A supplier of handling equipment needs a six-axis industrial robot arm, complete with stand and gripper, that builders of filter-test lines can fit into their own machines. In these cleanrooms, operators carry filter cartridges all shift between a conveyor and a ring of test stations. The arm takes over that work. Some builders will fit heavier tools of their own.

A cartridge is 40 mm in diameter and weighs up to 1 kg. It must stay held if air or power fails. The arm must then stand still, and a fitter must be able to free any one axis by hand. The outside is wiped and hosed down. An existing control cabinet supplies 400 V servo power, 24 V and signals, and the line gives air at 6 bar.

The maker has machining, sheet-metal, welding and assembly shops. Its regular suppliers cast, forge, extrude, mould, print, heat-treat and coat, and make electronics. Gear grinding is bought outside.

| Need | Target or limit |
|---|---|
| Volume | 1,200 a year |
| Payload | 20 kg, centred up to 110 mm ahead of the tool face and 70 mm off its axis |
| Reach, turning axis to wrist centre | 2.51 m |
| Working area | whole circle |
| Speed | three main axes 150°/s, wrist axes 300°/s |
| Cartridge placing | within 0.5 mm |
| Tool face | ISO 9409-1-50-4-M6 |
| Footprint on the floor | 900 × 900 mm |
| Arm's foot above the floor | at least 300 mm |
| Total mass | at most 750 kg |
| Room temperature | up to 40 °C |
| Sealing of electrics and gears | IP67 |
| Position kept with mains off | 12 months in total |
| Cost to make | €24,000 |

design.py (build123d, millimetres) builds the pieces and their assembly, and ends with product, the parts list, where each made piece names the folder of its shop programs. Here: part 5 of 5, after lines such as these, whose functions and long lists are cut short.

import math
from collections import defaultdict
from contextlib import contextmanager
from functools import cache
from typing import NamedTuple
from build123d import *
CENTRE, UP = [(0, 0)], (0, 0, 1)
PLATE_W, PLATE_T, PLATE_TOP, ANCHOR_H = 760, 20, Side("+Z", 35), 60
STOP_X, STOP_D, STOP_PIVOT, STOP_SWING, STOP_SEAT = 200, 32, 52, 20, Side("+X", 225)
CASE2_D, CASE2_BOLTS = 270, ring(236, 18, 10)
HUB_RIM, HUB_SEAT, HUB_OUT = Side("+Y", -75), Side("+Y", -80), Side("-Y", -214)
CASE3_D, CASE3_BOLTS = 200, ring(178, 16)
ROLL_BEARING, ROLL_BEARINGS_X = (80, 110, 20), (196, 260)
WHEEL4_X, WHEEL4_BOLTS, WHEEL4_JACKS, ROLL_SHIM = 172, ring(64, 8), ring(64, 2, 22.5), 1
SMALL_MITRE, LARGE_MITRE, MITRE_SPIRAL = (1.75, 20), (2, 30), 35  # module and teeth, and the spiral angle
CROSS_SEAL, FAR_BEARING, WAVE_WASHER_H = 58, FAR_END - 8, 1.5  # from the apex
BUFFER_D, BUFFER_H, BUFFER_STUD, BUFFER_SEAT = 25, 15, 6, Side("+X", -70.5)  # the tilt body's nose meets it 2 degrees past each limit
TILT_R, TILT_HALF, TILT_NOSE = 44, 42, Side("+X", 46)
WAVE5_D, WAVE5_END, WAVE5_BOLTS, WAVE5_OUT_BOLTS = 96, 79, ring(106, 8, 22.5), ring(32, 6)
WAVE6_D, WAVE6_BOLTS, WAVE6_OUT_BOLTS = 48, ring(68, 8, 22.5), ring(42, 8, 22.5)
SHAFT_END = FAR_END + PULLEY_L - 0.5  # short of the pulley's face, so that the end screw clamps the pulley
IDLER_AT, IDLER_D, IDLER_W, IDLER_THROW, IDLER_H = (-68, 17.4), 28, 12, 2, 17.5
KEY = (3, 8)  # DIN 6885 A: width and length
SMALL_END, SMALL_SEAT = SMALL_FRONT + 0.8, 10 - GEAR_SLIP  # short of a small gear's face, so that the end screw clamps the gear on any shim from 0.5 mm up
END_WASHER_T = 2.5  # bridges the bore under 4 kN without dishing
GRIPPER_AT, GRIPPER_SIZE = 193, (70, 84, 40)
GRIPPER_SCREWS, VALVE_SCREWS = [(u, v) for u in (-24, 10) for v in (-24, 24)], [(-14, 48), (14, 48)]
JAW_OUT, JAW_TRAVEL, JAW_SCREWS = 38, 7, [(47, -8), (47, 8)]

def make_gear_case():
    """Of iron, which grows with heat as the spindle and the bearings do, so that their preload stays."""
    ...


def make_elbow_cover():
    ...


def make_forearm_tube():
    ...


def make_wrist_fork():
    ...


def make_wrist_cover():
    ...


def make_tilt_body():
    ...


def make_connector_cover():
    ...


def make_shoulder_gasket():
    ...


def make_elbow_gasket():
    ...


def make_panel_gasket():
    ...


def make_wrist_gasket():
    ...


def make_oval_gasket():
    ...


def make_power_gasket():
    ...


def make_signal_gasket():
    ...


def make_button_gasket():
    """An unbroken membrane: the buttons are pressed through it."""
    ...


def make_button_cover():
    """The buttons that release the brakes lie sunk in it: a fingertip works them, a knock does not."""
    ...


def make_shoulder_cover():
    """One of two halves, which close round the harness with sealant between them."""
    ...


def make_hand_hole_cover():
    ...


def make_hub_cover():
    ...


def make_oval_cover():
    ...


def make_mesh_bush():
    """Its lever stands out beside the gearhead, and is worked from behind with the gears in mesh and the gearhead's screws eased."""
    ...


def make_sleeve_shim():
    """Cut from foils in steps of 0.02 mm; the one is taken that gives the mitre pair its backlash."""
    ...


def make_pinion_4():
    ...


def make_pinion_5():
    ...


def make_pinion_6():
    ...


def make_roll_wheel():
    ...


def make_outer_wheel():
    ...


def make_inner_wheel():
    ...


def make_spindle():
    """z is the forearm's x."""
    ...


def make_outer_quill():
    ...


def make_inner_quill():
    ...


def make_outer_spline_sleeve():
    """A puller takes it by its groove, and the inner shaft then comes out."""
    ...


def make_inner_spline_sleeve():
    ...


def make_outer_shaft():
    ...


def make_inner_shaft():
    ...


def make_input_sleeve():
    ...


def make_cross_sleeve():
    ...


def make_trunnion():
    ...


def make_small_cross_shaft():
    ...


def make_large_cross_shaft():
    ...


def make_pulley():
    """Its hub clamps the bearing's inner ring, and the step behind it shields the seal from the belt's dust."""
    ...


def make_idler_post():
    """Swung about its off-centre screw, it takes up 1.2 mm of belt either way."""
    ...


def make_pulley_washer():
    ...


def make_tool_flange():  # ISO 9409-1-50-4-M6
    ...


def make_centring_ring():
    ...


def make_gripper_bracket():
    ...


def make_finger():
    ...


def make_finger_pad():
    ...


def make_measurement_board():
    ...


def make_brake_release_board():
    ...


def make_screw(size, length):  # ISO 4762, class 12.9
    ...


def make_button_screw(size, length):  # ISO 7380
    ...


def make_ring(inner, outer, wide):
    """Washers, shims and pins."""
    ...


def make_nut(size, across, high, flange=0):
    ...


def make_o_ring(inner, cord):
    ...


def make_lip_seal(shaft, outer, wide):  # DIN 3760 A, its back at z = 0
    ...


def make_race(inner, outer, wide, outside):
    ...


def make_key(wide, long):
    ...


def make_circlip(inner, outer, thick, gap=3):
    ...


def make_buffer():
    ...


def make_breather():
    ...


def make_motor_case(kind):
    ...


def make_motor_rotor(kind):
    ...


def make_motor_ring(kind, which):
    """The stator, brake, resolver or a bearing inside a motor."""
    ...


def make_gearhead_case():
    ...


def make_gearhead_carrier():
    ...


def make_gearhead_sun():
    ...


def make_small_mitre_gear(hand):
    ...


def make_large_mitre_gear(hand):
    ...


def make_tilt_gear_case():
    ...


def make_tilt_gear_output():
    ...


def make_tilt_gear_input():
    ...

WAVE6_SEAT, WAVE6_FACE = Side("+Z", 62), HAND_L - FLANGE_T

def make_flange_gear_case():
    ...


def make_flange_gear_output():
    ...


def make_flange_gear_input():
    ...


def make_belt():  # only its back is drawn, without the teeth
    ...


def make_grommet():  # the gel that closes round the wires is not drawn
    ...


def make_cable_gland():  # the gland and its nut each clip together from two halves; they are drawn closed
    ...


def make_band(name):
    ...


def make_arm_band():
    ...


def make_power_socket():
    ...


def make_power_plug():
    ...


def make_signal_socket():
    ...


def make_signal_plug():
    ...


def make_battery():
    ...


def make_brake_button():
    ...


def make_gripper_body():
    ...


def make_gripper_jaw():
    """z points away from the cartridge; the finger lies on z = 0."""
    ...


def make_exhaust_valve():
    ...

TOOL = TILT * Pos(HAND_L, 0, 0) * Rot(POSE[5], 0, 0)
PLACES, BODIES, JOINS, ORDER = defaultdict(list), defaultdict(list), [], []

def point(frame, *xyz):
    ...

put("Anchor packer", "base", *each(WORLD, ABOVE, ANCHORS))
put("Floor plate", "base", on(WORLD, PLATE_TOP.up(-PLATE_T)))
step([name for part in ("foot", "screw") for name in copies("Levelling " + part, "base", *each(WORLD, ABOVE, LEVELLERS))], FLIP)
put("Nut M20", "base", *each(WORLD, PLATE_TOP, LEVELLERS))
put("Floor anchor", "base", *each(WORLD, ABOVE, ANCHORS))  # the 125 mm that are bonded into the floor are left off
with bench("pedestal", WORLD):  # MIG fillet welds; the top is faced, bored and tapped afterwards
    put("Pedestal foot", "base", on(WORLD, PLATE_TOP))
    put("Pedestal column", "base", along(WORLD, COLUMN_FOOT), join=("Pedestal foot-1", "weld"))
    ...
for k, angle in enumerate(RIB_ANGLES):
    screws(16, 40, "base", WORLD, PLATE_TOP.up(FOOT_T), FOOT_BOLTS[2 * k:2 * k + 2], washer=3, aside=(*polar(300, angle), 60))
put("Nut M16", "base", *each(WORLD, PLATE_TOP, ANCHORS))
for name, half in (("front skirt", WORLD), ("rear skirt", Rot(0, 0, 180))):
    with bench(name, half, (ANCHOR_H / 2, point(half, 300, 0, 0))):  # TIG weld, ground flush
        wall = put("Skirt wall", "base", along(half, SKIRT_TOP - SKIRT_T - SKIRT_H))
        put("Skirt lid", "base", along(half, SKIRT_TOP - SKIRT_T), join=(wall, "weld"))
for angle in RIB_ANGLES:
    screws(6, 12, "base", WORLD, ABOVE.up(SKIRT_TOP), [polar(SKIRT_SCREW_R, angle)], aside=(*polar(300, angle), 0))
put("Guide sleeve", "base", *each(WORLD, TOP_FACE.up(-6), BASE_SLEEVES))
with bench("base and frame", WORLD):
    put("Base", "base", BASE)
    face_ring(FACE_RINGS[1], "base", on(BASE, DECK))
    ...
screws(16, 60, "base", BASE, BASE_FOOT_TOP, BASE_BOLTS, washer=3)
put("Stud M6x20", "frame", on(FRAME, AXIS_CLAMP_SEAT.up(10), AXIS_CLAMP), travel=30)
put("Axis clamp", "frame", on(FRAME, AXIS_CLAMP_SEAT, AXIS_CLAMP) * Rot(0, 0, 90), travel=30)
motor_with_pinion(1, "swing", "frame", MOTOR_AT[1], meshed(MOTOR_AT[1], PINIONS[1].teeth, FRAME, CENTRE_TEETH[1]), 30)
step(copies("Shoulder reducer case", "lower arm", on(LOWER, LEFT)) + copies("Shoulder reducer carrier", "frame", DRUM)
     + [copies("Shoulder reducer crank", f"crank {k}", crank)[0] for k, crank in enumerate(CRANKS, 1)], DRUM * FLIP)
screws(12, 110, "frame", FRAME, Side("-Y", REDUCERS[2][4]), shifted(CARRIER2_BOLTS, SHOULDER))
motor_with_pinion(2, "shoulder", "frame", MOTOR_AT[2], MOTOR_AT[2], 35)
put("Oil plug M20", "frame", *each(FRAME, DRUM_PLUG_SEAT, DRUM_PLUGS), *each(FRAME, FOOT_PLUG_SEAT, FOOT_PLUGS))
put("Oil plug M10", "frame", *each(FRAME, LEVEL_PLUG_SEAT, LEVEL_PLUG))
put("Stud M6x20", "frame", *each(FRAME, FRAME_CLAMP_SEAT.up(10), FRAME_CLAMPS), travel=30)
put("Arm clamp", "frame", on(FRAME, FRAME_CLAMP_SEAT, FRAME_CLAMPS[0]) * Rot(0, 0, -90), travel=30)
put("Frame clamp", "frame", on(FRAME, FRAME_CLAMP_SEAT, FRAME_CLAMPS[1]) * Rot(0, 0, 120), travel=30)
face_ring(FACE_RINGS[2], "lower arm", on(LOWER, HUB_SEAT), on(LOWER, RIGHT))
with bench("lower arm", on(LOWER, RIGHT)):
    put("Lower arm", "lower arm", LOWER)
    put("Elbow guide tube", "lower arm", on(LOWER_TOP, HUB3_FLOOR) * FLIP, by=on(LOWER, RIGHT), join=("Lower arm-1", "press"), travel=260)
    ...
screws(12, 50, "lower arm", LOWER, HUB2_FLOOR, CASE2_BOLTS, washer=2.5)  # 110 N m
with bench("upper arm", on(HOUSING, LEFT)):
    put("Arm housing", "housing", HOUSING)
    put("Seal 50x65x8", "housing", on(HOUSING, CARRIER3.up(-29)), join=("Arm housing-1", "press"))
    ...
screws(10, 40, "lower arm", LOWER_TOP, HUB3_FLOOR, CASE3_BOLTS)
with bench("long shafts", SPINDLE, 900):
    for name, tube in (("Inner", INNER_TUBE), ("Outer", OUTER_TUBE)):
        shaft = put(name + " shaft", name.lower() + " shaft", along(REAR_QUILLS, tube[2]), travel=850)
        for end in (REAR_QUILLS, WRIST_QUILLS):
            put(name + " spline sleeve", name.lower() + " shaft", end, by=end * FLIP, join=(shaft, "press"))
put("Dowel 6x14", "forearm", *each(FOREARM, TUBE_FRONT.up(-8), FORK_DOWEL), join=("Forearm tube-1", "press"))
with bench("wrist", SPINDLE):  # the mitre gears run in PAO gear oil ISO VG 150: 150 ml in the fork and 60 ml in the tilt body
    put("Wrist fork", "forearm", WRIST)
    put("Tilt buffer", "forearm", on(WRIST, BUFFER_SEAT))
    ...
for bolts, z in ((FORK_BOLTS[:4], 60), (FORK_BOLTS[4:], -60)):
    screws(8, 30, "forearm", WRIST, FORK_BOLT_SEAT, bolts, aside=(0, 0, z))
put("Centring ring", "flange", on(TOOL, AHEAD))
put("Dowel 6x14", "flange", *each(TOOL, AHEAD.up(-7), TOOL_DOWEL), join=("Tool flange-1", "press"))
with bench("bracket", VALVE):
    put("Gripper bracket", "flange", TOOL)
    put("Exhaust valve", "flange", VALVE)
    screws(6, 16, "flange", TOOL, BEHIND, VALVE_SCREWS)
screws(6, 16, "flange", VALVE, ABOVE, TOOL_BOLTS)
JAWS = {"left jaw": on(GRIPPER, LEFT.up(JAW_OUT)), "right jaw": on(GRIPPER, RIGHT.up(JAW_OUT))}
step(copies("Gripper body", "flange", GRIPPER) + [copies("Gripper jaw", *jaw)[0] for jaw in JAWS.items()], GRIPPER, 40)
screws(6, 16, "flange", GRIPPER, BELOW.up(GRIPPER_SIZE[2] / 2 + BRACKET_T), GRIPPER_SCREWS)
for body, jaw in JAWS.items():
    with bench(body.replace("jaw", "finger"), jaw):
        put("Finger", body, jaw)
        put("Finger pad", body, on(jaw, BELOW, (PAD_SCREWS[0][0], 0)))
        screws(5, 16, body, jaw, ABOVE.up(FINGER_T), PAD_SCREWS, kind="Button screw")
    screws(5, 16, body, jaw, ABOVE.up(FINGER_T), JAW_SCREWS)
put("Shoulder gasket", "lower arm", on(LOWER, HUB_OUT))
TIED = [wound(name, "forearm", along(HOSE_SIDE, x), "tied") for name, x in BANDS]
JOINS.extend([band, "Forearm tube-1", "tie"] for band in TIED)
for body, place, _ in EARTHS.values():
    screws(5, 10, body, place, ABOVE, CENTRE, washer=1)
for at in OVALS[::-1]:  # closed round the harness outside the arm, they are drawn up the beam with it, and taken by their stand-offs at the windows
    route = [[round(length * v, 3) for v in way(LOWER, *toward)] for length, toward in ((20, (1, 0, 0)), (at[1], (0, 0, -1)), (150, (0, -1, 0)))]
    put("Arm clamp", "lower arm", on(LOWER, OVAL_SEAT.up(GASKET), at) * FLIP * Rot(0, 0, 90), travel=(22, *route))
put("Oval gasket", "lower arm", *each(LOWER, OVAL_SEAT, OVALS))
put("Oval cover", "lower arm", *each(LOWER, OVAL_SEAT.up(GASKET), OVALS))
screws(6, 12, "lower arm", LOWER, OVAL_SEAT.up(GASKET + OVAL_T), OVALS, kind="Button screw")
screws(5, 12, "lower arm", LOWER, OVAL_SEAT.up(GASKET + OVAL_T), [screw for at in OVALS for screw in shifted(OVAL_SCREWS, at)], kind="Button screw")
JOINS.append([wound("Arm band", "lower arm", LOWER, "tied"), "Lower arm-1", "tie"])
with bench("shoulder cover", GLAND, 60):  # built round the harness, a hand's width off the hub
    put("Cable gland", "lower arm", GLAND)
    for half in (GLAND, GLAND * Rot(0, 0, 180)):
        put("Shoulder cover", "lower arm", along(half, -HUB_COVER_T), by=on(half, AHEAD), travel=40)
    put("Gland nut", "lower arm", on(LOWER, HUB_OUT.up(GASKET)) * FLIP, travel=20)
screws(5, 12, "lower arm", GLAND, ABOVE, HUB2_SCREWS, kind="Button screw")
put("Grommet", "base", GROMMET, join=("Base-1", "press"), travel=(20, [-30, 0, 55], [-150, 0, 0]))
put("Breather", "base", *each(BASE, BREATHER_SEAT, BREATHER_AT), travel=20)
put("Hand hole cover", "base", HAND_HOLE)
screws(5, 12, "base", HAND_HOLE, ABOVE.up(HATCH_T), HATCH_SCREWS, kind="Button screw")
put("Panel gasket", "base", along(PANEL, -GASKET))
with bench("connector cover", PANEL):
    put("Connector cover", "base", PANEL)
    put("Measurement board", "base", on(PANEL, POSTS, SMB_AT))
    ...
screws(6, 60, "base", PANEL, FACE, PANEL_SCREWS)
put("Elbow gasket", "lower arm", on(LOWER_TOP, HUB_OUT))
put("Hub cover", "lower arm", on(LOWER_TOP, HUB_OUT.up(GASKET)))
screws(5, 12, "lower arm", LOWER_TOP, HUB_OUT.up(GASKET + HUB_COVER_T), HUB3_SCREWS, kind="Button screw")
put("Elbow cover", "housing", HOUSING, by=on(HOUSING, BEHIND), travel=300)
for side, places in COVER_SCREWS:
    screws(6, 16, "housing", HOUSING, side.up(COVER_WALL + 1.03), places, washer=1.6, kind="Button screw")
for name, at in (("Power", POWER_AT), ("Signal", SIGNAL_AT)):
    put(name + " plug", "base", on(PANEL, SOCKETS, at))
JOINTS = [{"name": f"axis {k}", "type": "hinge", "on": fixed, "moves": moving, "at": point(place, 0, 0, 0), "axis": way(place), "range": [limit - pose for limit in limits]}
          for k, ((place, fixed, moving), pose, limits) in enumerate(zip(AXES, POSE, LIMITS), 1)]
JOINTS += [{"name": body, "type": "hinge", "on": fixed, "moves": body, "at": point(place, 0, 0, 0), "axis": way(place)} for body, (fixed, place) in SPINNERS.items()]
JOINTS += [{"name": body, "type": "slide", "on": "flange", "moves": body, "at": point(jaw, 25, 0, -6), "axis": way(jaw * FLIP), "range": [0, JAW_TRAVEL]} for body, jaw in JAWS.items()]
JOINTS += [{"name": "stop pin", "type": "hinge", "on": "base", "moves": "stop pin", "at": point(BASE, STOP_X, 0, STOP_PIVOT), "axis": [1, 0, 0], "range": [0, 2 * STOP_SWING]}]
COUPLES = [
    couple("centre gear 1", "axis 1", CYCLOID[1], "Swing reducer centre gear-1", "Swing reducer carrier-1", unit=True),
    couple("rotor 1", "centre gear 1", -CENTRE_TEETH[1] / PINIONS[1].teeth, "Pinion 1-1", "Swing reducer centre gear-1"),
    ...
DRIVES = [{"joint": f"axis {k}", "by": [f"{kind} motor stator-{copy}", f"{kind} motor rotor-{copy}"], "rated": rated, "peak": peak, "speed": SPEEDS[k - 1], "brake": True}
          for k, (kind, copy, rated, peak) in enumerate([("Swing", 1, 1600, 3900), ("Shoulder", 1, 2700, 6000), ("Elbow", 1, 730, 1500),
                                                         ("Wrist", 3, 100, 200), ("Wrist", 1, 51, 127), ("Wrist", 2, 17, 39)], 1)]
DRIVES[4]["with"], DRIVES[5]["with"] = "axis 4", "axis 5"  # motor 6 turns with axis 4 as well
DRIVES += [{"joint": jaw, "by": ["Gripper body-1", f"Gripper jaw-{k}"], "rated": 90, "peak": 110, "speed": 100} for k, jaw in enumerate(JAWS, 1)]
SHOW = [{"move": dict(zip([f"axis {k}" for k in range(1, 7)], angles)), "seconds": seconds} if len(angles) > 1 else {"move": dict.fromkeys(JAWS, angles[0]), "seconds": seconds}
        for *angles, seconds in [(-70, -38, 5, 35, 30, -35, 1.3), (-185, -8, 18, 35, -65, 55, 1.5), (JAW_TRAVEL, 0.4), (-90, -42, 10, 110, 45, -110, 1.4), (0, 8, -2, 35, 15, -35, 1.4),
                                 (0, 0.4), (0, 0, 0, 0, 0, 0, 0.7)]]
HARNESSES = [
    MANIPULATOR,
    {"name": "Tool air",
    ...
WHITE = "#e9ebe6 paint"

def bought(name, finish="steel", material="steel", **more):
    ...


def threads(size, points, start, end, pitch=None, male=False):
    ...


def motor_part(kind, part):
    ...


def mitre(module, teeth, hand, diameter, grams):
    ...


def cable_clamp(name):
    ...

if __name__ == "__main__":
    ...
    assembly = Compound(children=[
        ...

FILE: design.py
        PLACES["O-ring 70x2"][0] * make_o_ring(70, 2),  # O-ring 70x2-1
        PLACES["Mesh bush"][0] * make_mesh_bush(),  # Mesh bush-1
        PLACES["Gearhead case"][0] * make_gearhead_case(),  # Gearhead case-1
        PLACES["Gearhead carrier"][0] * make_gearhead_carrier(),  # Gearhead carrier-1
        *[place * make_o_ring(73, 2) for place in PLACES["O-ring 73x2"]],  # O-ring 73x2
        PLACES["Pinion 4"][0] * make_pinion_4(),  # Pinion 4-1
        *[place * make_ring(2.4, 4, 18) for place in PLACES["Spring pin 4x18"]],  # Spring pin 4x18
        *[place * make_motor_case("wrist") for place in PLACES["Wrist motor case"]],  # Wrist motor case
        *[place * make_motor_ring("wrist", "stator") for place in PLACES["Wrist motor stator"]],  # Wrist motor stator
        *[place * make_motor_ring("wrist", "brake") for place in PLACES["Wrist motor brake"]],  # Wrist motor brake
        *[place * make_motor_ring("wrist", "resolver") for place in PLACES["Wrist motor resolver"]],  # Wrist motor resolver
        *[place * make_motor_ring("wrist", "front bearing") for place in PLACES["Wrist motor front bearing"]],  # Wrist motor front bearing
        *[place * make_motor_ring("wrist", "rear bearing") for place in PLACES["Wrist motor rear bearing"]],  # Wrist motor rear bearing
        *[place * make_motor_rotor("wrist") for place in PLACES["Wrist motor rotor"]],  # Wrist motor rotor
        PLACES["Gearhead sun"][0] * make_gearhead_sun(),  # Gearhead sun-1
        PLACES["Screw M4x12"][0] * make_screw(4, 12),  # Screw M4x12-1
        *[place * make_screw(6, 65) for place in PLACES["Screw M6x65"]],  # Screw M6x65
        PLACES["Pinion 5"][0] * make_pinion_5(),  # Pinion 5-1
        PLACES["Pinion 6"][0] * make_pinion_6(),  # Pinion 6-1
        PLACES["Gear case"][0] * make_gear_case(),  # Gear case-1
        *[place * make_race(*ROLL_BEARING, False) for place in PLACES["Bearing 32916 inner"]],  # Bearing 32916 inner
        *[place * make_race(*ROLL_BEARING, True) for place in PLACES["Bearing 32916 outer"]],  # Bearing 32916 outer
        PLACES["Seal 90x115x12"][0] * make_lip_seal(90, 115, 12),  # Seal 90x115x12-1
        PLACES["Spindle"][0] * make_spindle(),  # Spindle-1
        PLACES["Forearm tube"][0] * make_forearm_tube(),  # Forearm tube-1
        PLACES["Preload shim"][0] * make_ring(ROLL_BEARING[0] + 0.2, 89, ROLL_SHIM),  # Preload shim-1
        PLACES["Roll wheel"][0] * make_roll_wheel(),  # Roll wheel-1
        *[place * make_race(25, 37, 7, False) for place in PLACES["Bearing 6805 inner"]],  # Bearing 6805 inner
        *[place * make_race(25, 37, 7, True) for place in PLACES["Bearing 6805 outer"]],  # Bearing 6805 outer
        *[place * make_outer_quill() for place in PLACES["Outer quill"]],  # Outer quill
        *[place * make_key(*KEY) for place in PLACES["Key 3x3x8"]],  # Key 3x3x8
        PLACES["Outer wheel"][0] * make_outer_wheel(),  # Outer wheel-1
        *[place * make_circlip(23.9, 29.5, 1.2) for place in PLACES["Circlip 25"]],  # Circlip 25
        *[place * make_inner_quill() for place in PLACES["Inner quill"]],  # Inner quill
        *[place * make_race(10, 19, 5, False) for place in PLACES["Bearing 6800 inner"]],  # Bearing 6800 inner
        *[place * make_race(10, 19, 5, True) for place in PLACES["Bearing 6800 outer"]],  # Bearing 6800 outer
        *[place * make_circlip(16.5, 20, 1, 6) for place in PLACES["Bore circlip 19"]],  # Bore circlip 19
        *[place * make_ring(10.1, 13, 5) for place in PLACES["Spacer 10x13x5"]],  # Spacer 10x13x5
        *[place * make_ring(10.1, 13, 1) for place in PLACES["Shim 10x13x1"]],  # Shim 10x13x1
        PLACES["Inner wheel"][0] * make_inner_wheel(),  # Inner wheel-1
        *[place * make_ring(4.3, 12, 1) for place in PLACES["Washer M4"]],  # Washer M4
        *[place * make_ring(4.3, 12, END_WASHER_T) for place in PLACES["End washer"]],  # End washer
        *[place * make_screw(4, 10) for place in PLACES["Screw M4x10"]],  # Screw M4x10
        *[place * make_lip_seal(25, 40, 7) for place in PLACES["Seal 25x40x7"]],  # Seal 25x40x7
        *[place * make_lip_seal(10, 16, 4) for place in PLACES["Seal 10x16x4"]],  # Seal 10x16x4
        *[place * make_screw(8, 55) for place in PLACES["Screw M8x55"]],  # Screw M8x55
        *[place * make_screw(10, 40) for place in PLACES["Screw M10x40"]],  # Screw M10x40
        PLACES["Outer shaft"][0] * make_outer_shaft(),  # Outer shaft-1
        *[place * make_outer_spline_sleeve() for place in PLACES["Outer spline sleeve"]],  # Outer spline sleeve
        PLACES["Inner shaft"][0] * make_inner_shaft(),  # Inner shaft-1
        *[place * make_inner_spline_sleeve() for place in PLACES["Inner spline sleeve"]],  # Inner spline sleeve
        *[place * make_ring(0, 6, 14) for place in PLACES["Dowel 6x14"]],  # Dowel 6x14
        PLACES["Wrist fork"][0] * make_wrist_fork(),  # Wrist fork-1
        PLACES["Tilt buffer"][0] * make_buffer(),  # Tilt buffer-1
        PLACES["Seal 70x85x8"][0] * make_lip_seal(70, 85, 8),  # Seal 70x85x8-1
        PLACES["Bearing 61814 inner"][0] * make_race(70, 90, 10, False),  # Bearing 61814 inner-1
        PLACES["Bearing 61814 outer"][0] * make_race(70, 90, 10, True),  # Bearing 61814 outer-1
        PLACES["Tilt body"][0] * make_tilt_body(),  # Tilt body-1
        PLACES["Tilt gear case"][0] * make_tilt_gear_case(),  # Tilt gear case-1
        PLACES["Tilt gear output"][0] * make_tilt_gear_output(),  # Tilt gear output-1
        PLACES["Tilt gear input"][0] * make_tilt_gear_input(),  # Tilt gear input-1
        PLACES["O-ring 92x2"][0] * make_o_ring(92, 2),  # O-ring 92x2-1
        *[place * make_o_ring(44, 2) for place in PLACES["O-ring 44x2"]],  # O-ring 44x2
        *[place * make_screw(5, 20) for place in PLACES["Screw M5x20"]],  # Screw M5x20
        *[place * make_screw(5, 16) for place in PLACES["Screw M5x16"]],  # Screw M5x16
        *[place * make_screw(6, 25) for place in PLACES["Screw M6x25"]],  # Screw M6x25
        PLACES["Flange gear case"][0] * make_flange_gear_case(),  # Flange gear case-1
        PLACES["Flange gear output"][0] * make_flange_gear_output(),  # Flange gear output-1
        PLACES["Flange gear input"][0] * make_flange_gear_input(),  # Flange gear input-1
        *[place * make_small_mitre_gear(1) for place in PLACES["Small mitre gear"]],  # Small mitre gear
        *[place * make_small_mitre_gear(-1) for place in PLACES["Small mitre gear LH"]],  # Small mitre gear LH
        *[place * make_screw(4, 25) for place in PLACES["Screw M4x25"]],  # Screw M4x25
        PLACES["Trunnion"][0] * make_trunnion(),  # Trunnion-1
        PLACES["O-ring 42x2"][0] * make_o_ring(42, 2),  # O-ring 42x2-1
        *[place * make_lip_seal(17, 28, 7) for place in PLACES["Seal 17x28x7"]],  # Seal 17x28x7
        *[place * make_race(17, 30, 7, False) for place in PLACES["Bearing 6903 inner"]],  # Bearing 6903 inner
        *[place * make_race(17, 30, 7, True) for place in PLACES["Bearing 6903 outer"]],  # Bearing 6903 outer
        *[place * make_ring(22.5, 27.5, WAVE_WASHER_H) for place in PLACES["Wave washer 28"]],  # Wave washer 28
        *[place * make_race(12, 28, 8, False) for place in PLACES["Bearing 6001 inner"]],  # Bearing 6001 inner
        *[place * make_race(12, 28, 8, True) for place in PLACES["Bearing 6001 outer"]],  # Bearing 6001 outer
        *[place * make_small_cross_shaft() for place in PLACES["Small cross shaft"]],  # Small cross shaft
        *[place * make_screw(4, 40) for place in PLACES["Screw M4x40"]],  # Screw M4x40
        PLACES["Input sleeve"][0] * make_input_sleeve(),  # Input sleeve-1
        *[place * make_sleeve_shim() for place in PLACES["Sleeve shim"]],  # Sleeve shim
        *[place * make_o_ring(62, 2) for place in PLACES["O-ring 62x2"]],  # O-ring 62x2
        PLACES["Large mitre gear"][0] * make_large_mitre_gear(1),  # Large mitre gear-1
        PLACES["Large mitre gear LH"][0] * make_large_mitre_gear(-1),  # Large mitre gear LH-1
        *[place * make_screw(4, 16) for place in PLACES["Screw M4x16"]],  # Screw M4x16
        *[place * make_cross_sleeve() for place in PLACES["Cross sleeve"]],  # Cross sleeve
        PLACES["Large cross shaft"][0] * make_large_cross_shaft(),  # Large cross shaft-1
        *[place * make_pulley() for place in PLACES["Pulley"]],  # Pulley
        *[place * make_belt() for place in PLACES["Toothed belt"]],  # Toothed belt
        *[place * make_idler_post() for place in PLACES["Idler post"]],  # Idler post
        *[place * make_race(12, IDLER_D, IDLER_W, False) for place in PLACES["Bearing 63001 inner"]],  # Bearing 63001 inner
        *[place * make_race(12, IDLER_D, IDLER_W, True) for place in PLACES["Bearing 63001 outer"]],  # Bearing 63001 outer
        *[place * make_pulley_washer() for place in PLACES["Pulley washer"]],  # Pulley washer
        *[place * make_button_screw(5, 10) for place in PLACES["Button screw M5x10"]],  # Button screw M5x10
        *[place * make_wrist_gasket() for place in PLACES["Wrist gasket"]],  # Wrist gasket
        *[place * make_wrist_cover() for place in PLACES["Wrist cover"]],  # Wrist cover
        PLACES["Tool flange"][0] * make_tool_flange(),  # Tool flange-1
        *[place * make_screw(8, 30) for place in PLACES["Screw M8x30"]],  # Screw M8x30
        PLACES["Centring ring"][0] * make_centring_ring(),  # Centring ring-1
        PLACES["Gripper bracket"][0] * make_gripper_bracket(),  # Gripper bracket-1
        PLACES["Exhaust valve"][0] * make_exhaust_valve(),  # Exhaust valve-1
        *[place * make_screw(6, 16) for place in PLACES["Screw M6x16"]],  # Screw M6x16
        PLACES["Gripper body"][0] * make_gripper_body(),  # Gripper body-1
        *[place * make_gripper_jaw() for place in PLACES["Gripper jaw"]],  # Gripper jaw
        *[place * make_finger() for place in PLACES["Finger"]],  # Finger
        *[place * make_finger_pad() for place in PLACES["Finger pad"]],  # Finger pad
        *[place * make_button_screw(5, 16) for place in PLACES["Button screw M5x16"]],  # Button screw M5x16
        *[place * make_band("Hose band") for place in PLACES["Hose band"]],  # Hose band
        PLACES["Wrist band"][0] * make_band("Wrist band"),  # Wrist band-1
        *[place * make_oval_gasket() for place in PLACES["Oval gasket"]],  # Oval gasket
        *[place * make_oval_cover() for place in PLACES["Oval cover"]],  # Oval cover
        *[place * make_button_screw(6, 12) for place in PLACES["Button screw M6x12"]],  # Button screw M6x12
        *[place * make_button_screw(5, 12) for place in PLACES["Button screw M5x12"]],  # Button screw M5x12
        PLACES["Arm band"][0] * make_arm_band(),  # Arm band-1
        PLACES["Shoulder gasket"][0] * make_shoulder_gasket(),  # Shoulder gasket-1
        *[place * make_shoulder_cover() for place in PLACES["Shoulder cover"]],  # Shoulder cover
        PLACES["Cable gland"][0] * make_cable_gland(),  # Cable gland-1
        PLACES["Gland nut"][0] * make_nut(40, 50, 7),  # Gland nut-1
        PLACES["Grommet"][0] * make_grommet(),  # Grommet-1
        PLACES["Breather"][0] * make_breather(),  # Breather-1
        PLACES["Hand hole cover"][0] * make_hand_hole_cover(),  # Hand hole cover-1
        PLACES["Panel gasket"][0] * make_panel_gasket(),  # Panel gasket-1
        PLACES["Connector cover"][0] * make_connector_cover(),  # Connector cover-1
        PLACES["Measurement board"][0] * make_measurement_board(),  # Measurement board-1
        PLACES["Brake release board"][0] * make_brake_release_board(),  # Brake release board-1
        *[place * make_brake_button() for place in PLACES["Brake button"]],  # Brake button
        *[place * make_screw(3, 8) for place in PLACES["Screw M3x8"]],  # Screw M3x8
        PLACES["Battery"][0] * make_battery(),  # Battery-1
        *[place * make_ring(5.3, 10, 1) for place in PLACES["Washer M5"]],  # Washer M5
        *[place * make_screw(5, 10) for place in PLACES["Screw M5x10"]],  # Screw M5x10
        PLACES["Power gasket"][0] * make_power_gasket(),  # Power gasket-1
        PLACES["Power socket"][0] * make_power_socket(),  # Power socket-1
        *[place * make_screw(3, 12) for place in PLACES["Screw M3x12"]],  # Screw M3x12
        PLACES["Signal gasket"][0] * make_signal_gasket(),  # Signal gasket-1
        PLACES["Signal socket"][0] * make_signal_socket(),  # Signal socket-1
        *[place * make_screw(3, 10) for place in PLACES["Screw M3x10"]],  # Screw M3x10
        PLACES["Button gasket"][0] * make_button_gasket(),  # Button gasket-1
        PLACES["Button cover"][0] * make_button_cover(),  # Button cover-1
        *[place * make_screw(6, 60) for place in PLACES["Screw M6x60"]],  # Screw M6x60
        PLACES["Elbow gasket"][0] * make_elbow_gasket(),  # Elbow gasket-1
        PLACES["Hub cover"][0] * make_hub_cover(),  # Hub cover-1
        PLACES["Elbow cover"][0] * make_elbow_cover(),  # Elbow cover-1
        *[place * make_ring(6.4, 18, 1.6) for place in PLACES["Washer M6"]],  # Washer M6
        *[place * make_button_screw(6, 16) for place in PLACES["Button screw M6x16"]],  # Button screw M6x16
        PLACES["Power plug"][0] * make_power_plug(),  # Power plug-1
        PLACES["Signal plug"][0] * make_signal_plug(),  # Signal plug-1
    ])

    product = {
        "name": "Six-axis industrial robot arm, 20 kg, 2.51 m",
        "yearly": 1200,
        "pieces": {
            "Anchor packer": bought("pack of machine shims, 70 mm, chosen after levelling", "zinc steel"),
            "Floor plate": {"folder": "floor_plate", "material": "mild steel S235", "finish": WHITE},
            "Levelling foot": bought("levelling foot M20 x 90, 90 mm pad", "blackened steel"),
            "Levelling screw": bought("levelling foot M20 x 90, 90 mm pad", "blackened steel", threads=threads(20, CENTRE, 58, 14, male=True)),
            "Nut M20": {"bought": "ISO4032 M20", "finish": "blackened steel"},

            "Floor anchor": bought("bonded floor anchor M16, the part above the floor", "zinc steel", hosted=True, threads=threads(16, CENTRE, ANCHOR_H, 0, male=True)),
            "Pedestal foot": {"folder": "pedestal_foot", "material": "mild steel S235", "finish": WHITE},
            "Pedestal column": {"folder": "pedestal_column", "material": "mild steel S235", "finish": WHITE},
            "Pedestal rib": {"folder": "pedestal_rib", "material": "mild steel S235", "finish": WHITE},
            "Pedestal gusset": {"folder": "pedestal_gusset", "material": "mild steel S235", "finish": WHITE},
            "Pedestal top": {"folder": "pedestal_top", "material": "mild steel S235", "finish": WHITE},
            "Washer M16": {"bought": "ISO7089 M16"},
            "Screw M16x40": {"bought": "ISO4762 M16x40"},
            "Nut M16": bought("flange nut ISO 4161, M16", "zinc steel", threads=threads(16, CENTRE, 0, 16)),
            "Skirt wall": {"folder": "skirt_wall", "material": "stainless steel 304", "finish": "stainless steel"},
            "Skirt lid": {"folder": "skirt_lid", "material": "stainless steel 304", "finish": "stainless steel"},
            "Screw M6x12": {"bought": "ISO4762 M6x12"},
            "Guide sleeve": {"folder": "guide_sleeve", "material": "alloy steel 42CrMo4", "finish": "blackened steel"},
            "Base": {"folder": "base", "material": "ductile iron", "finish": WHITE},
            "O-ring 286x2": {"bought": "ORING 286x2", "material": "rubber NBR"},
            "Swing reducer case": bought("hollow cycloidal reducer, 1960 N m, 35:1, with main bearings", grams=15000),
            "Swing reducer carrier": bought("hollow cycloidal reducer, 1960 N m, 35:1, with main bearings", grams=27000),
            "Swing reducer centre gear": bought("hollow cycloidal reducer, 1960 N m, 35:1, with main bearings", grams=3500),
            "Screw M12x45": {"bought": "ISO4762 M12x45"},
            "Stop pin": {"folder": "stop_pin", "material": "alloy steel 42CrMo4", "finish": "blackened steel"},
            "Pivot pin": bought("hardened dowel pin ISO 8735 12 m6 x 50, with drawing thread"),
            "Frame": {"folder": "frame", "material": "ductile iron", "finish": WHITE},
            "Seal 280x310x15": bought("rotary shaft seal DIN 3760 A 280 x 310 x 15", "black rubber", "rubber FKM"),
            "Seal 65x85x10": bought("rotary shaft seal DIN 3760 A 65 x 85 x 10", "black rubber", "rubber FKM"),
            "Seal 270x300x15": bought("rotary shaft seal DIN 3760 A 270 x 300 x 15", "black rubber", "rubber FKM"),
            "Screw M12x110": {"bought": "ISO4762 M12x110"},
            "Pan gasket": {"folder": "pan_gasket", "material": "rubber NBR", "finish": "black rubber"},
            "Oil pan": {"folder": "oil_pan", "material": "mild steel S235", "finish": "zinc steel"},
            "Base guide tube": {"folder": "base_guide_tube", "material": "structural steel S355", "finish": "steel"},
            "Base liner": {"folder": "base_liner", "material": "acetal (POM)", "finish": "black plastic"},
            "Drain elbow": bought("swivel push-in elbow M10 x 1 for 10 mm hose, with sealing ring", "nickel", "brass", threads=threads(10, CENTRE, 0, -7, 1, male=True)),
            "Screw M6x20": {"bought": "ISO4762 M6x20"},
            "Drain cock": bought("bulkhead oil drain valve M16 x 1.5 for 10 mm hose, with cap", "nickel", "brass", threads=threads(16, CENTRE, 0, -22, 1.5, male=True)),
            "Screw M16x60": {"bought": "ISO4762 M16x60"},
            "Swing motor case": motor_part("swing", "case"),
            "Swing motor stator": motor_part("swing", "stator"),
            "Swing motor brake": motor_part("swing", "brake"),
            "Swing motor resolver": motor_part("swing", "resolver"),
            "Swing motor front bearing": motor_part("swing", "front bearing"),
            "Swing motor rear bearing": motor_part("swing", "rear bearing"),
            "Swing motor rotor": motor_part("swing", "rotor"),
            "O-ring 113x2": {"bought": "ORING 113x2", "material": "rubber NBR"},
            "Pinion 1": {"folder": "pinion_1", "material": "alloy steel 42CrMo4", "finish": "steel"},
            "Key 6x6x25": bought("parallel key DIN 6885 A, 6 x 6 x 25"),
            "Screw M10x30": {"bought": "ISO4762 M10x30"},
            "Shoulder reducer case": bought("two-crank cycloidal reducer, 2700 N m, 40:1, with main bearings", grams=17000, threads=threads(12, CASE2_BOLTS, HUB_SEAT.level, HUB_SEAT.level + 26)),
            "Shoulder reducer carrier": bought("two-crank cycloidal reducer, 2700 N m, 40:1, with main bearings", grams=21000),
            "Shoulder reducer crank": bought("two-crank cycloidal reducer, 2700 N m, 40:1, with main bearings", grams=1100),
            "Shoulder motor case": motor_part("shoulder", "case"),
            "Shoulder motor stator": motor_part("shoulder", "stator"),
            "Shoulder motor brake": motor_part("shoulder", "brake"),
            "Shoulder motor resolver": motor_part("shoulder", "resolver"),
            "Shoulder motor front bearing": motor_part("shoulder", "front bearing"),
            "Shoulder motor rear bearing": motor_part("shoulder", "rear bearing"),
            "Shoulder motor rotor": motor_part("shoulder", "rotor"),
            "O-ring 133x2": {"bought": "ORING 133x2", "material": "rubber NBR"},
            "Pinion 2": {"folder": "pinion_2", "material": "case-hardening steel 16MnCr5", "finish": "steel"},
            "Key 5x5x25": bought("parallel key DIN 6885 A, 5 x 5 x 25"),
            "Screw M12x35": {"bought": "ISO4762 M12x35"},
            "Oil plug M20": bought("screw plug DIN 908 M20 x 1.5 with bonded seal", "blackened steel", threads=threads(20, CENTRE, 0, -12, 1.5, male=True)),
            "Stud M6x20": {"bought": "ROD M6x20"},
            "Arm clamp": cable_clamp("Arm clamp"),
            "Frame clamp": cable_clamp("Frame clamp"),
            "Axis clamp": cable_clamp("Axis clamp"),
            "O-ring 214x2": {"bought": "ORING 214x2", "material": "rubber NBR"},
            "Lower arm": {"folder": "lower_arm", "material": "ductile iron", "finish": WHITE},
            "Elbow guide tube": {"folder": "elbow_guide_tube", "material": "structural steel S355", "finish": "steel"},
            "Elbow liner": {"folder": "elbow_liner", "material": "acetal (POM)", "finish": "black plastic"},
            "Damper": {"folder": "damper", "material": "rubber NBR", "finish": "dark grey plastic"},
            "Damper bush": {"folder": "damper_bush", "material": "structural steel S355", "finish": WHITE},
            "Washer M12": {"bought": "ISO7089 M12"},
            "Screw M12x50": {"bought": "ISO4762 M12x50"},
            "Arm housing": {"folder": "arm_housing", "material": "aluminium A356", "finish": WHITE},
            "Seal 50x65x8": bought("rotary shaft seal DIN 3760 A 50 x 65 x 8", "black rubber", "rubber FKM"),
            "Seal 200x230x15": bought("rotary shaft seal DIN 3760 A 200 x 230 x 15", "black rubber", "rubber FKM"),
            "Elbow reducer case": bought("hollow cycloidal reducer, 780 N m, 92:1, with main bearings", grams=5500, threads=threads(10, CASE3_BOLTS, HUB_SEAT.level, HUB_SEAT.level + 26)),
            "Elbow reducer carrier": bought("hollow cycloidal reducer, 780 N m, 92:1, with main bearings", grams=7300),
            "Elbow reducer centre gear": bought("hollow cycloidal reducer, 780 N m, 92:1, with main bearings", grams=1200),
            "Screw M10x70": {"bought": "ISO4762 M10x70"},
            "O-ring 160x2": {"bought": "ORING 160x2", "material": "rubber NBR"},
            "Oil plug M10": bought("screw plug DIN 908 M10 x 1 with bonded seal", "zinc steel", threads=threads(10, CENTRE, 0, -7, 1, male=True)),
            "Elbow clamp": cable_clamp("Elbow clamp"),
            "Screw M6x30": {"bought": "ISO4762 M6x30"},
            "Air union": bought("reducing bulkhead push-in union M12 x 1 for 6 mm and 3 mm hose, with sealing ring", "nickel", "brass", threads=threads(12, CENTRE, 0, -32, 1, male=True)),
            "Elbow motor case": motor_part("elbow", "case"),
            "Elbow motor stator": motor_part("elbow", "stator"),
            "Elbow motor brake": motor_part("elbow", "brake"),
            "Elbow motor resolver": motor_part("elbow", "resolver"),
            "Elbow motor front bearing": motor_part("elbow", "front bearing"),
            "Elbow motor rear bearing": motor_part("elbow", "rear bearing"),
            "Elbow motor rotor": motor_part("elbow", "rotor"),
            "O-ring 98x2": {"bought": "ORING 98x2", "material": "rubber NBR"},
            "Pinion 3": {"folder": "pinion_3", "material": "alloy steel 42CrMo4", "finish": "steel"},
            "Spring pin 4x24": bought("spring pin ISO 8752, 4 x 24", "blackened steel", "spring steel"),
            "Screw M8x25": {"bought": "ISO4762 M8x25"},
            "Motor plate": {"folder": "motor_plate", "material": "aluminium 6061-T6", "finish": WHITE},
            "Dowel 8x36": {"bought": "ISO2338 8x36"},
            "O-ring 70x2": {"bought": "ORING 70x2", "material": "rubber NBR"},
            "Mesh bush": {"folder": "mesh_bush", "material": "structural steel S355", "finish": "steel"},
            "Gearhead case": bought("planetary gearbox 80 mm, 10:1, 25 N m, 1 arcmin, keyed hollow shaft for 4 kN of side load", grams=1300),
            "Gearhead carrier": bought("planetary gearbox 80 mm, 10:1, 25 N m, 1 arcmin, keyed hollow shaft for 4 kN of side load", grams=500),
            "O-ring 73x2": {"bought": "ORING 73x2", "material": "rubber NBR"},
            "Pinion 4": {"folder": "pinion_4", "material": "alloy steel 42CrMo4", "finish": "steel"},
            "Spring pin 4x18": bought("spring pin ISO 8752, 4 x 18", "blackened steel", "spring steel"),
            "Wrist motor case": motor_part("wrist", "case"),
            "Wrist motor stator": motor_part("wrist", "stator"),
            "Wrist motor brake": motor_part("wrist", "brake"),
            "Wrist motor resolver": motor_part("wrist", "resolver"),
            "Wrist motor front bearing": motor_part("wrist", "front bearing"),
            "Wrist motor rear bearing": motor_part("wrist", "rear bearing"),
            "Wrist motor rotor": motor_part("wrist", "rotor"),
            "Gearhead sun": bought("planetary gearbox 80 mm, 10:1, 25 N m, 1 arcmin, keyed hollow shaft for 4 kN of side load", grams=40),
            "Screw M4x12": {"bought": "ISO4762 M4x12"},
            "Screw M6x65": {"bought": "ISO4762 M6x65"},
            "Pinion 5": {"folder": "pinion_5", "material": "alloy steel 42CrMo4", "finish": "steel"},
            "Pinion 6": {"folder": "pinion_6", "material": "alloy steel 42CrMo4", "finish": "steel"},
            "Gear case": {"folder": "gear_case", "material": "ductile iron", "finish": WHITE},
            "Bearing 32916 inner": bought("taper roller bearing 32916, 80 x 110 x 20", grams=190),
            "Bearing 32916 outer": bought("taper roller bearing 32916, 80 x 110 x 20", grams=360),
            "Seal 90x115x12": bought("rotary shaft seal DIN 3760 A 90 x 115 x 12", "black rubber", "rubber FKM"),
            "Spindle": {"folder": "spindle", "material": "alloy steel 42CrMo4", "finish": WHITE},
            "Forearm tube": {"folder": "forearm_tube", "material": "aluminium A356", "finish": WHITE},
            "Preload shim": bought("ground shim ring 80 x 89, chosen for 0.03 mm of preload"),
            "Roll wheel": {"folder": "roll_wheel", "material": "alloy steel 42CrMo4", "finish": "steel"},
            "Bearing 6805 inner": {"bought": "BEARING 6805"},
            "Bearing 6805 outer": {"bought": "BEARING 6805"},
            "Outer quill": {"folder": "outer_quill", "material": "alloy steel 42CrMo4", "finish": "steel"},
            "Key 3x3x8": bought("parallel key DIN 6885 A, 3 x 3 x 8"),
            "Outer wheel": {"folder": "outer_wheel", "material": "alloy steel 42CrMo4", "finish": "steel"},
            "Circlip 25": bought("circlip DIN 471, 25 x 1.2", "blackened steel", "spring steel", flexible=True),
            "Inner quill": {"folder": "inner_quill", "material": "alloy steel 42CrMo4", "finish": "steel"},
            "Bearing 6800 inner": {"bought": "BEARING 6800"},
            "Bearing 6800 outer": {"bought": "BEARING 6800"},
            "Bore circlip 19": bought("flat-wire circlip without lugs SB 19, 1.75 x 1, for a 19 mm bore", "blackened steel", "spring steel", flexible=True),
            "Spacer 10x13x5": bought("bearing spacer ring 10 x 13 x 5"),
            "Shim 10x13x1": bought("shim washer 10 x 13, chosen for the tooth contact"),
            "Inner wheel": {"folder": "inner_wheel", "material": "alloy steel 42CrMo4", "finish": "steel"},
            "Washer M4": bought("large washer ISO 7093, 4.3 x 12 x 1", "zinc steel"),
            "End washer": bought("hardened washer 45 HRC, 4.3 x 12 x 2.5", "blackened steel"),
            "Screw M4x10": {"bought": "ISO4762 M4x10"},
            "Seal 25x40x7": bought("rotary shaft seal DIN 3760 A 25 x 40 x 7", "black rubber", "rubber FKM"),
            "Seal 10x16x4": bought("rotary shaft seal DIN 3760 A 10 x 16 x 4", "black rubber", "rubber FKM"),
            "Screw M8x55": {"bought": "ISO4762 M8x55"},
            "Screw M10x40": {"bought": "ISO4762 M10x40"},
            "Outer shaft": {"folder": "outer_shaft", "material": "structural steel S355", "finish": "steel"},
            "Outer spline sleeve": {"folder": "outer_spline_sleeve", "material": "alloy steel 42CrMo4", "finish": "steel"},
            "Inner shaft": {"folder": "inner_shaft", "material": "structural steel S355", "finish": "steel"},
            "Inner spline sleeve": {"folder": "inner_spline_sleeve", "material": "alloy steel 42CrMo4", "finish": "steel"},
            "Dowel 6x14": {"bought": "ISO2338 6x14"},
            "Wrist fork": {"folder": "wrist_fork", "material": "aluminium A356", "finish": WHITE},
            "Tilt buffer": bought("rubber-metal buffer 25 x 15 with M6 stud, 70 Shore A", "black rubber", "rubber NBR", threads=threads(6, CENTRE, 0, -BUFFER_STUD, male=True)),
            "Seal 70x85x8": bought("rotary shaft seal DIN 3760 A 70 x 85 x 8", "black rubber", "rubber FKM"),
            "Bearing 61814 inner": bought("ball bearing 61814-2RS C4, 70 x 90 x 10", grams=55),
            "Bearing 61814 outer": bought("ball bearing 61814-2RS C4, 70 x 90 x 10", grams=85),
            "Tilt body": {"folder": "tilt_body", "material": "ductile iron", "finish": WHITE},
            "Tilt gear case": bought("sealed strain wave reducer unit, hat type, size 25, 50:1, 51 N m, with crossed roller bearing", grams=1150),
            "Tilt gear output": bought("sealed strain wave reducer unit, hat type, size 25, 50:1, 51 N m, with crossed roller bearing", grams=480, threads=threads(6, WAVE5_OUT_BOLTS, TILT_HALF, TILT_HALF + 15)),
            "Tilt gear input": bought("sealed strain wave reducer unit, hat type, size 25, 50:1, 51 N m, with crossed roller bearing", grams=150, threads=threads(5, CENTRE, SHAFT_END, SHAFT_END - 10)),
            "O-ring 92x2": {"bought": "ORING 92x2", "material": "rubber NBR"},
            "O-ring 44x2": {"bought": "ORING 44x2", "material": "rubber NBR"},
            "Screw M5x20": {"bought": "ISO4762 M5x20"},
            "Screw M5x16": {"bought": "ISO4762 M5x16"},
            "Screw M6x25": {"bought": "ISO4762 M6x25"},
            "Flange gear case": bought("sealed flat strain wave reducer unit, size 20, 50:1, with crossed roller bearing", grams=480),
            "Flange gear output": bought("sealed flat strain wave reducer unit, size 20, 50:1, with crossed roller bearing", grams=200, threads=threads(4, WAVE6_OUT_BOLTS, WAVE6_FACE, WAVE6_FACE - 11)),
            "Flange gear input": bought("sealed flat strain wave reducer unit, size 20, 50:1, with crossed roller bearing", grams=90, threads=threads(4, CENTRE, SMALL_END, SMALL_END + 10)),
            "Small mitre gear": mitre(*SMALL_MITRE, "right", 10, 85),
            "Small mitre gear LH": mitre(*SMALL_MITRE, "left", 10, 85),
            "Screw M4x25": {"bought": "ISO4762 M4x25"},
            "Trunnion": {"folder": "trunnion", "material": "alloy steel 42CrMo4", "finish": "steel"},
            "O-ring 42x2": {"bought": "ORING 42x2", "material": "rubber NBR"},
            "Seal 17x28x7": bought("rotary shaft seal DIN 3760 A 17 x 28 x 7", "black rubber", "rubber FKM"),
            "Bearing 6903 inner": {"bought": "BEARING 6903"},
            "Bearing 6903 outer": {"bought": "BEARING 6903"},
            "Wave washer 28": bought("wave spring washer for a 28 mm bearing, 3 mm free, 50 N at 1.5 mm", "blackened steel", "spring steel"),
            "Bearing 6001 inner": {"bought": "BEARING 6001"},
            "Bearing 6001 outer": {"bought": "BEARING 6001"},
            "Small cross shaft": {"folder": "small_cross_shaft", "material": "alloy steel 42CrMo4", "finish": "steel"},
            "Screw M4x40": {"bought": "ISO4762 M4x40"},
            "Input sleeve": {"folder": "input_sleeve", "material": "aluminium 6061-T6", "finish": "aluminium"},
            "Sleeve shim": {"folder": "sleeve_shim", "material": "stainless steel 304", "finish": "stainless steel"},
            "O-ring 62x2": {"bought": "ORING 62x2", "material": "rubber NBR"},
            "Large mitre gear": mitre(*LARGE_MITRE, "right", 25, 230),
            "Large mitre gear LH": mitre(*LARGE_MITRE, "left", 25, 230),
            "Screw M4x16": {"bought": "ISO4762 M4x16"},
            "Cross sleeve": {"folder": "cross_sleeve", "material": "aluminium 6061-T6", "finish": "aluminium"},
            "Large cross shaft": {"folder": "large_cross_shaft", "material": "alloy steel 42CrMo4", "finish": "steel"},
            "Pulley": {"folder": "pulley", "material": "aluminium 6061-T6", "finish": "aluminium"},
            "Toothed belt": bought("toothed belt HTD 365-5M-9", "black rubber", "rubber CR"),
            "Idler post": {"folder": "idler_post", "material": "alloy steel 42CrMo4", "finish": "steel"},
            "Bearing 63001 inner": bought("ball bearing 63001-2RS, 12 x 28 x 12", grams=10),
            "Bearing 63001 outer": bought("ball bearing 63001-2RS, 12 x 28 x 12", grams=19),
            "Pulley washer": {"folder": "pulley_washer", "material": "stainless steel 304", "finish": "stainless steel"},
            "Button screw M5x10": {"bought": "ISO7380 M5x10"},
            "Wrist gasket": {"folder": "wrist_gasket", "material": "rubber NBR", "finish": "black rubber"},
            "Wrist cover": {"folder": "wrist_cover", "material": "aluminium A356", "finish": WHITE},
            "Tool flange": {"folder": "tool_flange", "material": "alloy steel 42CrMo4", "finish": "blackened steel"},
            "Screw M8x30": {"bought": "ISO4762 M8x30"},
            "Centring ring": {"folder": "centring_ring", "material": "aluminium 6061-T6", "finish": "aluminium"},
            "Gripper bracket": {"folder": "gripper_bracket", "material": "aluminium 5052-H32", "finish": "aluminium"},
            "Exhaust valve": bought("quick exhaust valve block with silencer", "dark grey paint", "aluminium", grams=260, threads=threads(6, VALVE_SCREWS, 0, 12)),
            "Screw M6x16": {"bought": "ISO4762 M6x16"},
            "Gripper body": bought("parallel gripper, 14 mm stroke, shut by springs and opened by two 20 mm air cylinders", "aluminium", "aluminium", grams=480, threads=threads(6, GRIPPER_SCREWS, -GRIPPER_SIZE[2] / 2, 12 - GRIPPER_SIZE[2] / 2)),
            "Gripper jaw": bought("parallel gripper, 14 mm stroke, shut by springs and opened by two 20 mm air cylinders", grams=75, threads=threads(5, JAW_SCREWS, 0, -12)),
            "Finger": {"folder": "finger", "material": "aluminium 5052-H32", "finish": WHITE},
            "Finger pad": {"folder": "finger_pad", "material": "acetal (POM)", "finish": "white plastic"},
            "Button screw M5x16": {"bought": "ISO7380 M5x16"},
            "Hose band": bought("cable tie 370 mm with hose eye", "dark grey plastic", "PA6", flexible=True),
            "Wrist band": bought("cable tie 700 mm with hose eye", "dark grey plastic", "PA6", flexible=True),
            "Oval gasket": {"folder": "oval_gasket", "material": "rubber NBR", "finish": "black rubber"},
            "Oval cover": {"folder": "oval_cover", "material": "aluminium 5052-H32", "finish": "black paint"},
            "Button screw M6x12": {"bought": "ISO7380 M6x12"},
            "Button screw M5x12": {"bought": "ISO7380 M5x12"},
            "Arm band": bought("cable tie 700 mm", "white plastic", "PA6", flexible=True),
            "Shoulder gasket": {"folder": "shoulder_gasket", "material": "rubber NBR", "finish": "black rubber"},
            "Shoulder cover": {"folder": "shoulder_cover", "material": "aluminium 5052-H32", "finish": WHITE},
            "Cable gland": bought("split cable gland M40 x 1.5", "black plastic", "PA6", threads=threads(40, CENTRE, 0, -13, 1.5, male=True)),
            "Gland nut": bought("split gland lock nut M40 x 1.5", "black plastic", "PA6", threads=threads(40, CENTRE, 0, 7, 1.5)),
            "Grommet": bought("split barrier grommet for a 52 mm hole, with a gel seal that can be opened again", "black rubber", "rubber NBR"),
            "Breather": bought("breather and drain plug M12 x 1.5 with sealing ring, IP67", "nickel", "brass", threads=threads(12, CENTRE, 0, -10, 1.5, male=True)),
            "Hand hole cover": {"folder": "hand_hole_cover", "material": "aluminium 5052-H32", "finish": WHITE},
            "Panel gasket": {"folder": "panel_gasket", "material": "rubber NBR", "finish": "black rubber"},
            "Connector cover": {"folder": "connector_cover", "material": "aluminium A356", "finish": "black paint"},
            "Measurement board": {"folder": "measurement_board", "material": "FR4", "finish": "green plastic"},
            "Brake release board": {"folder": "brake_release_board", "material": "FR4", "finish": "green plastic"},
            "Brake button": bought("tactile push button switch for circuit boards, 12 x 12, 32 V 50 mA", "grey plastic", "PA6", grams=3),
            "Screw M3x8": {"bought": "ISO4762 M3x8"},
            "Battery": bought("primary lithium battery pack 3.6 V 17 Ah, size D, with fuse and diode", "blue plastic", "ABS", grams=115),
            "Washer M5": {"bought": "ISO7089 M5"},
            "Screw M5x10": {"bought": "ISO4762 M5x10"},
            "Power gasket": {"folder": "power_gasket", "material": "rubber NBR", "finish": "black rubber"},
            "Power socket": bought("heavy-duty connector size 10B, 18 poles and earth, 500 V 16 A, with locking lever, IP67", "grey paint", "aluminium", grams=110),
            "Screw M3x12": {"bought": "ISO4762 M3x12"},
            "Signal gasket": {"folder": "signal_gasket", "material": "rubber NBR", "finish": "black rubber"},
            "Signal socket": bought("M23 signal connector, 12 poles, IP67", "nickel", "brass", grams=45),
            "Screw M3x10": {"bought": "ISO4762 M3x10"},
            "Button gasket": {"folder": "button_gasket", "material": "rubber NBR", "finish": "black rubber"},
            "Button cover": {"folder": "button_cover", "material": "aluminium 5052-H32", "finish": "black paint"},
            "Screw M6x60": {"bought": "ISO4762 M6x60"},
            "Elbow gasket": {"folder": "elbow_gasket", "material": "rubber NBR", "finish": "black rubber"},
            "Hub cover": {"folder": "hub_cover", "material": "aluminium 5052-H32", "finish": WHITE},
            "Elbow cover": {"folder": "elbow_cover", "material": "ABS", "finish": "#e9ebe6 plastic"},
            "Washer M6": bought("large washer ISO 7093, 6.4 x 18 x 1.6", "zinc steel"),
            "Button screw M6x16": {"bought": "ISO7380 M6x16"},
            "Power plug": bought("heavy-duty connector size 10B, 18 poles and earth, 500 V 16 A, with locking lever, IP67", "grey paint", "aluminium", grams=220),
            "Signal plug": bought("M23 signal connector, 12 poles, IP67", "nickel", "brass", grams=80),
        },
        "bodies": dict(BODIES),
        "joins": JOINS,
        "joints": JOINTS,
        "couples": COUPLES,
        "followers": [{"joint": "stop pin", "between": ["Stop pin-1", "Frame-1"], "pushed": True}],
        "stops": [{"joint": "stop pin", "at": end, "between": ["Stop pin-1", "Base-1"]} for end in (0, 2 * STOP_SWING)]
        + [{"joint": jaw, "at": end, "between": [f"Gripper jaw-{k}", "Gripper body-1"]} for k, jaw in enumerate(JAWS, 1) for end in (0, JAW_TRAVEL)],
        "drives": DRIVES,
        "tools": [{"on": "Tool flange-1", "at": point(TOOL, 0, 0, 0), "payload_kg": 20}],
        "harnesses": HARNESSES,
        "order": ORDER,
        "show": SHOW,
        "stands": False,
        "mounted": [f"{piece}-{k}" for piece in ("Floor anchor", "Anchor packer", "Levelling foot") for k in range(1, len(PLACES[piece]) + 1)],
        # IP67 holds for the connector box, motors, plugs and gear rooms; the lower arm and the elbow cover, which hold only these and cables, drain
        "spec": {"grams": 425000 + 205000 + 2000, "volts": 400, "ip": 67},  # the robot, and estimates for pedestal and gripper
    }
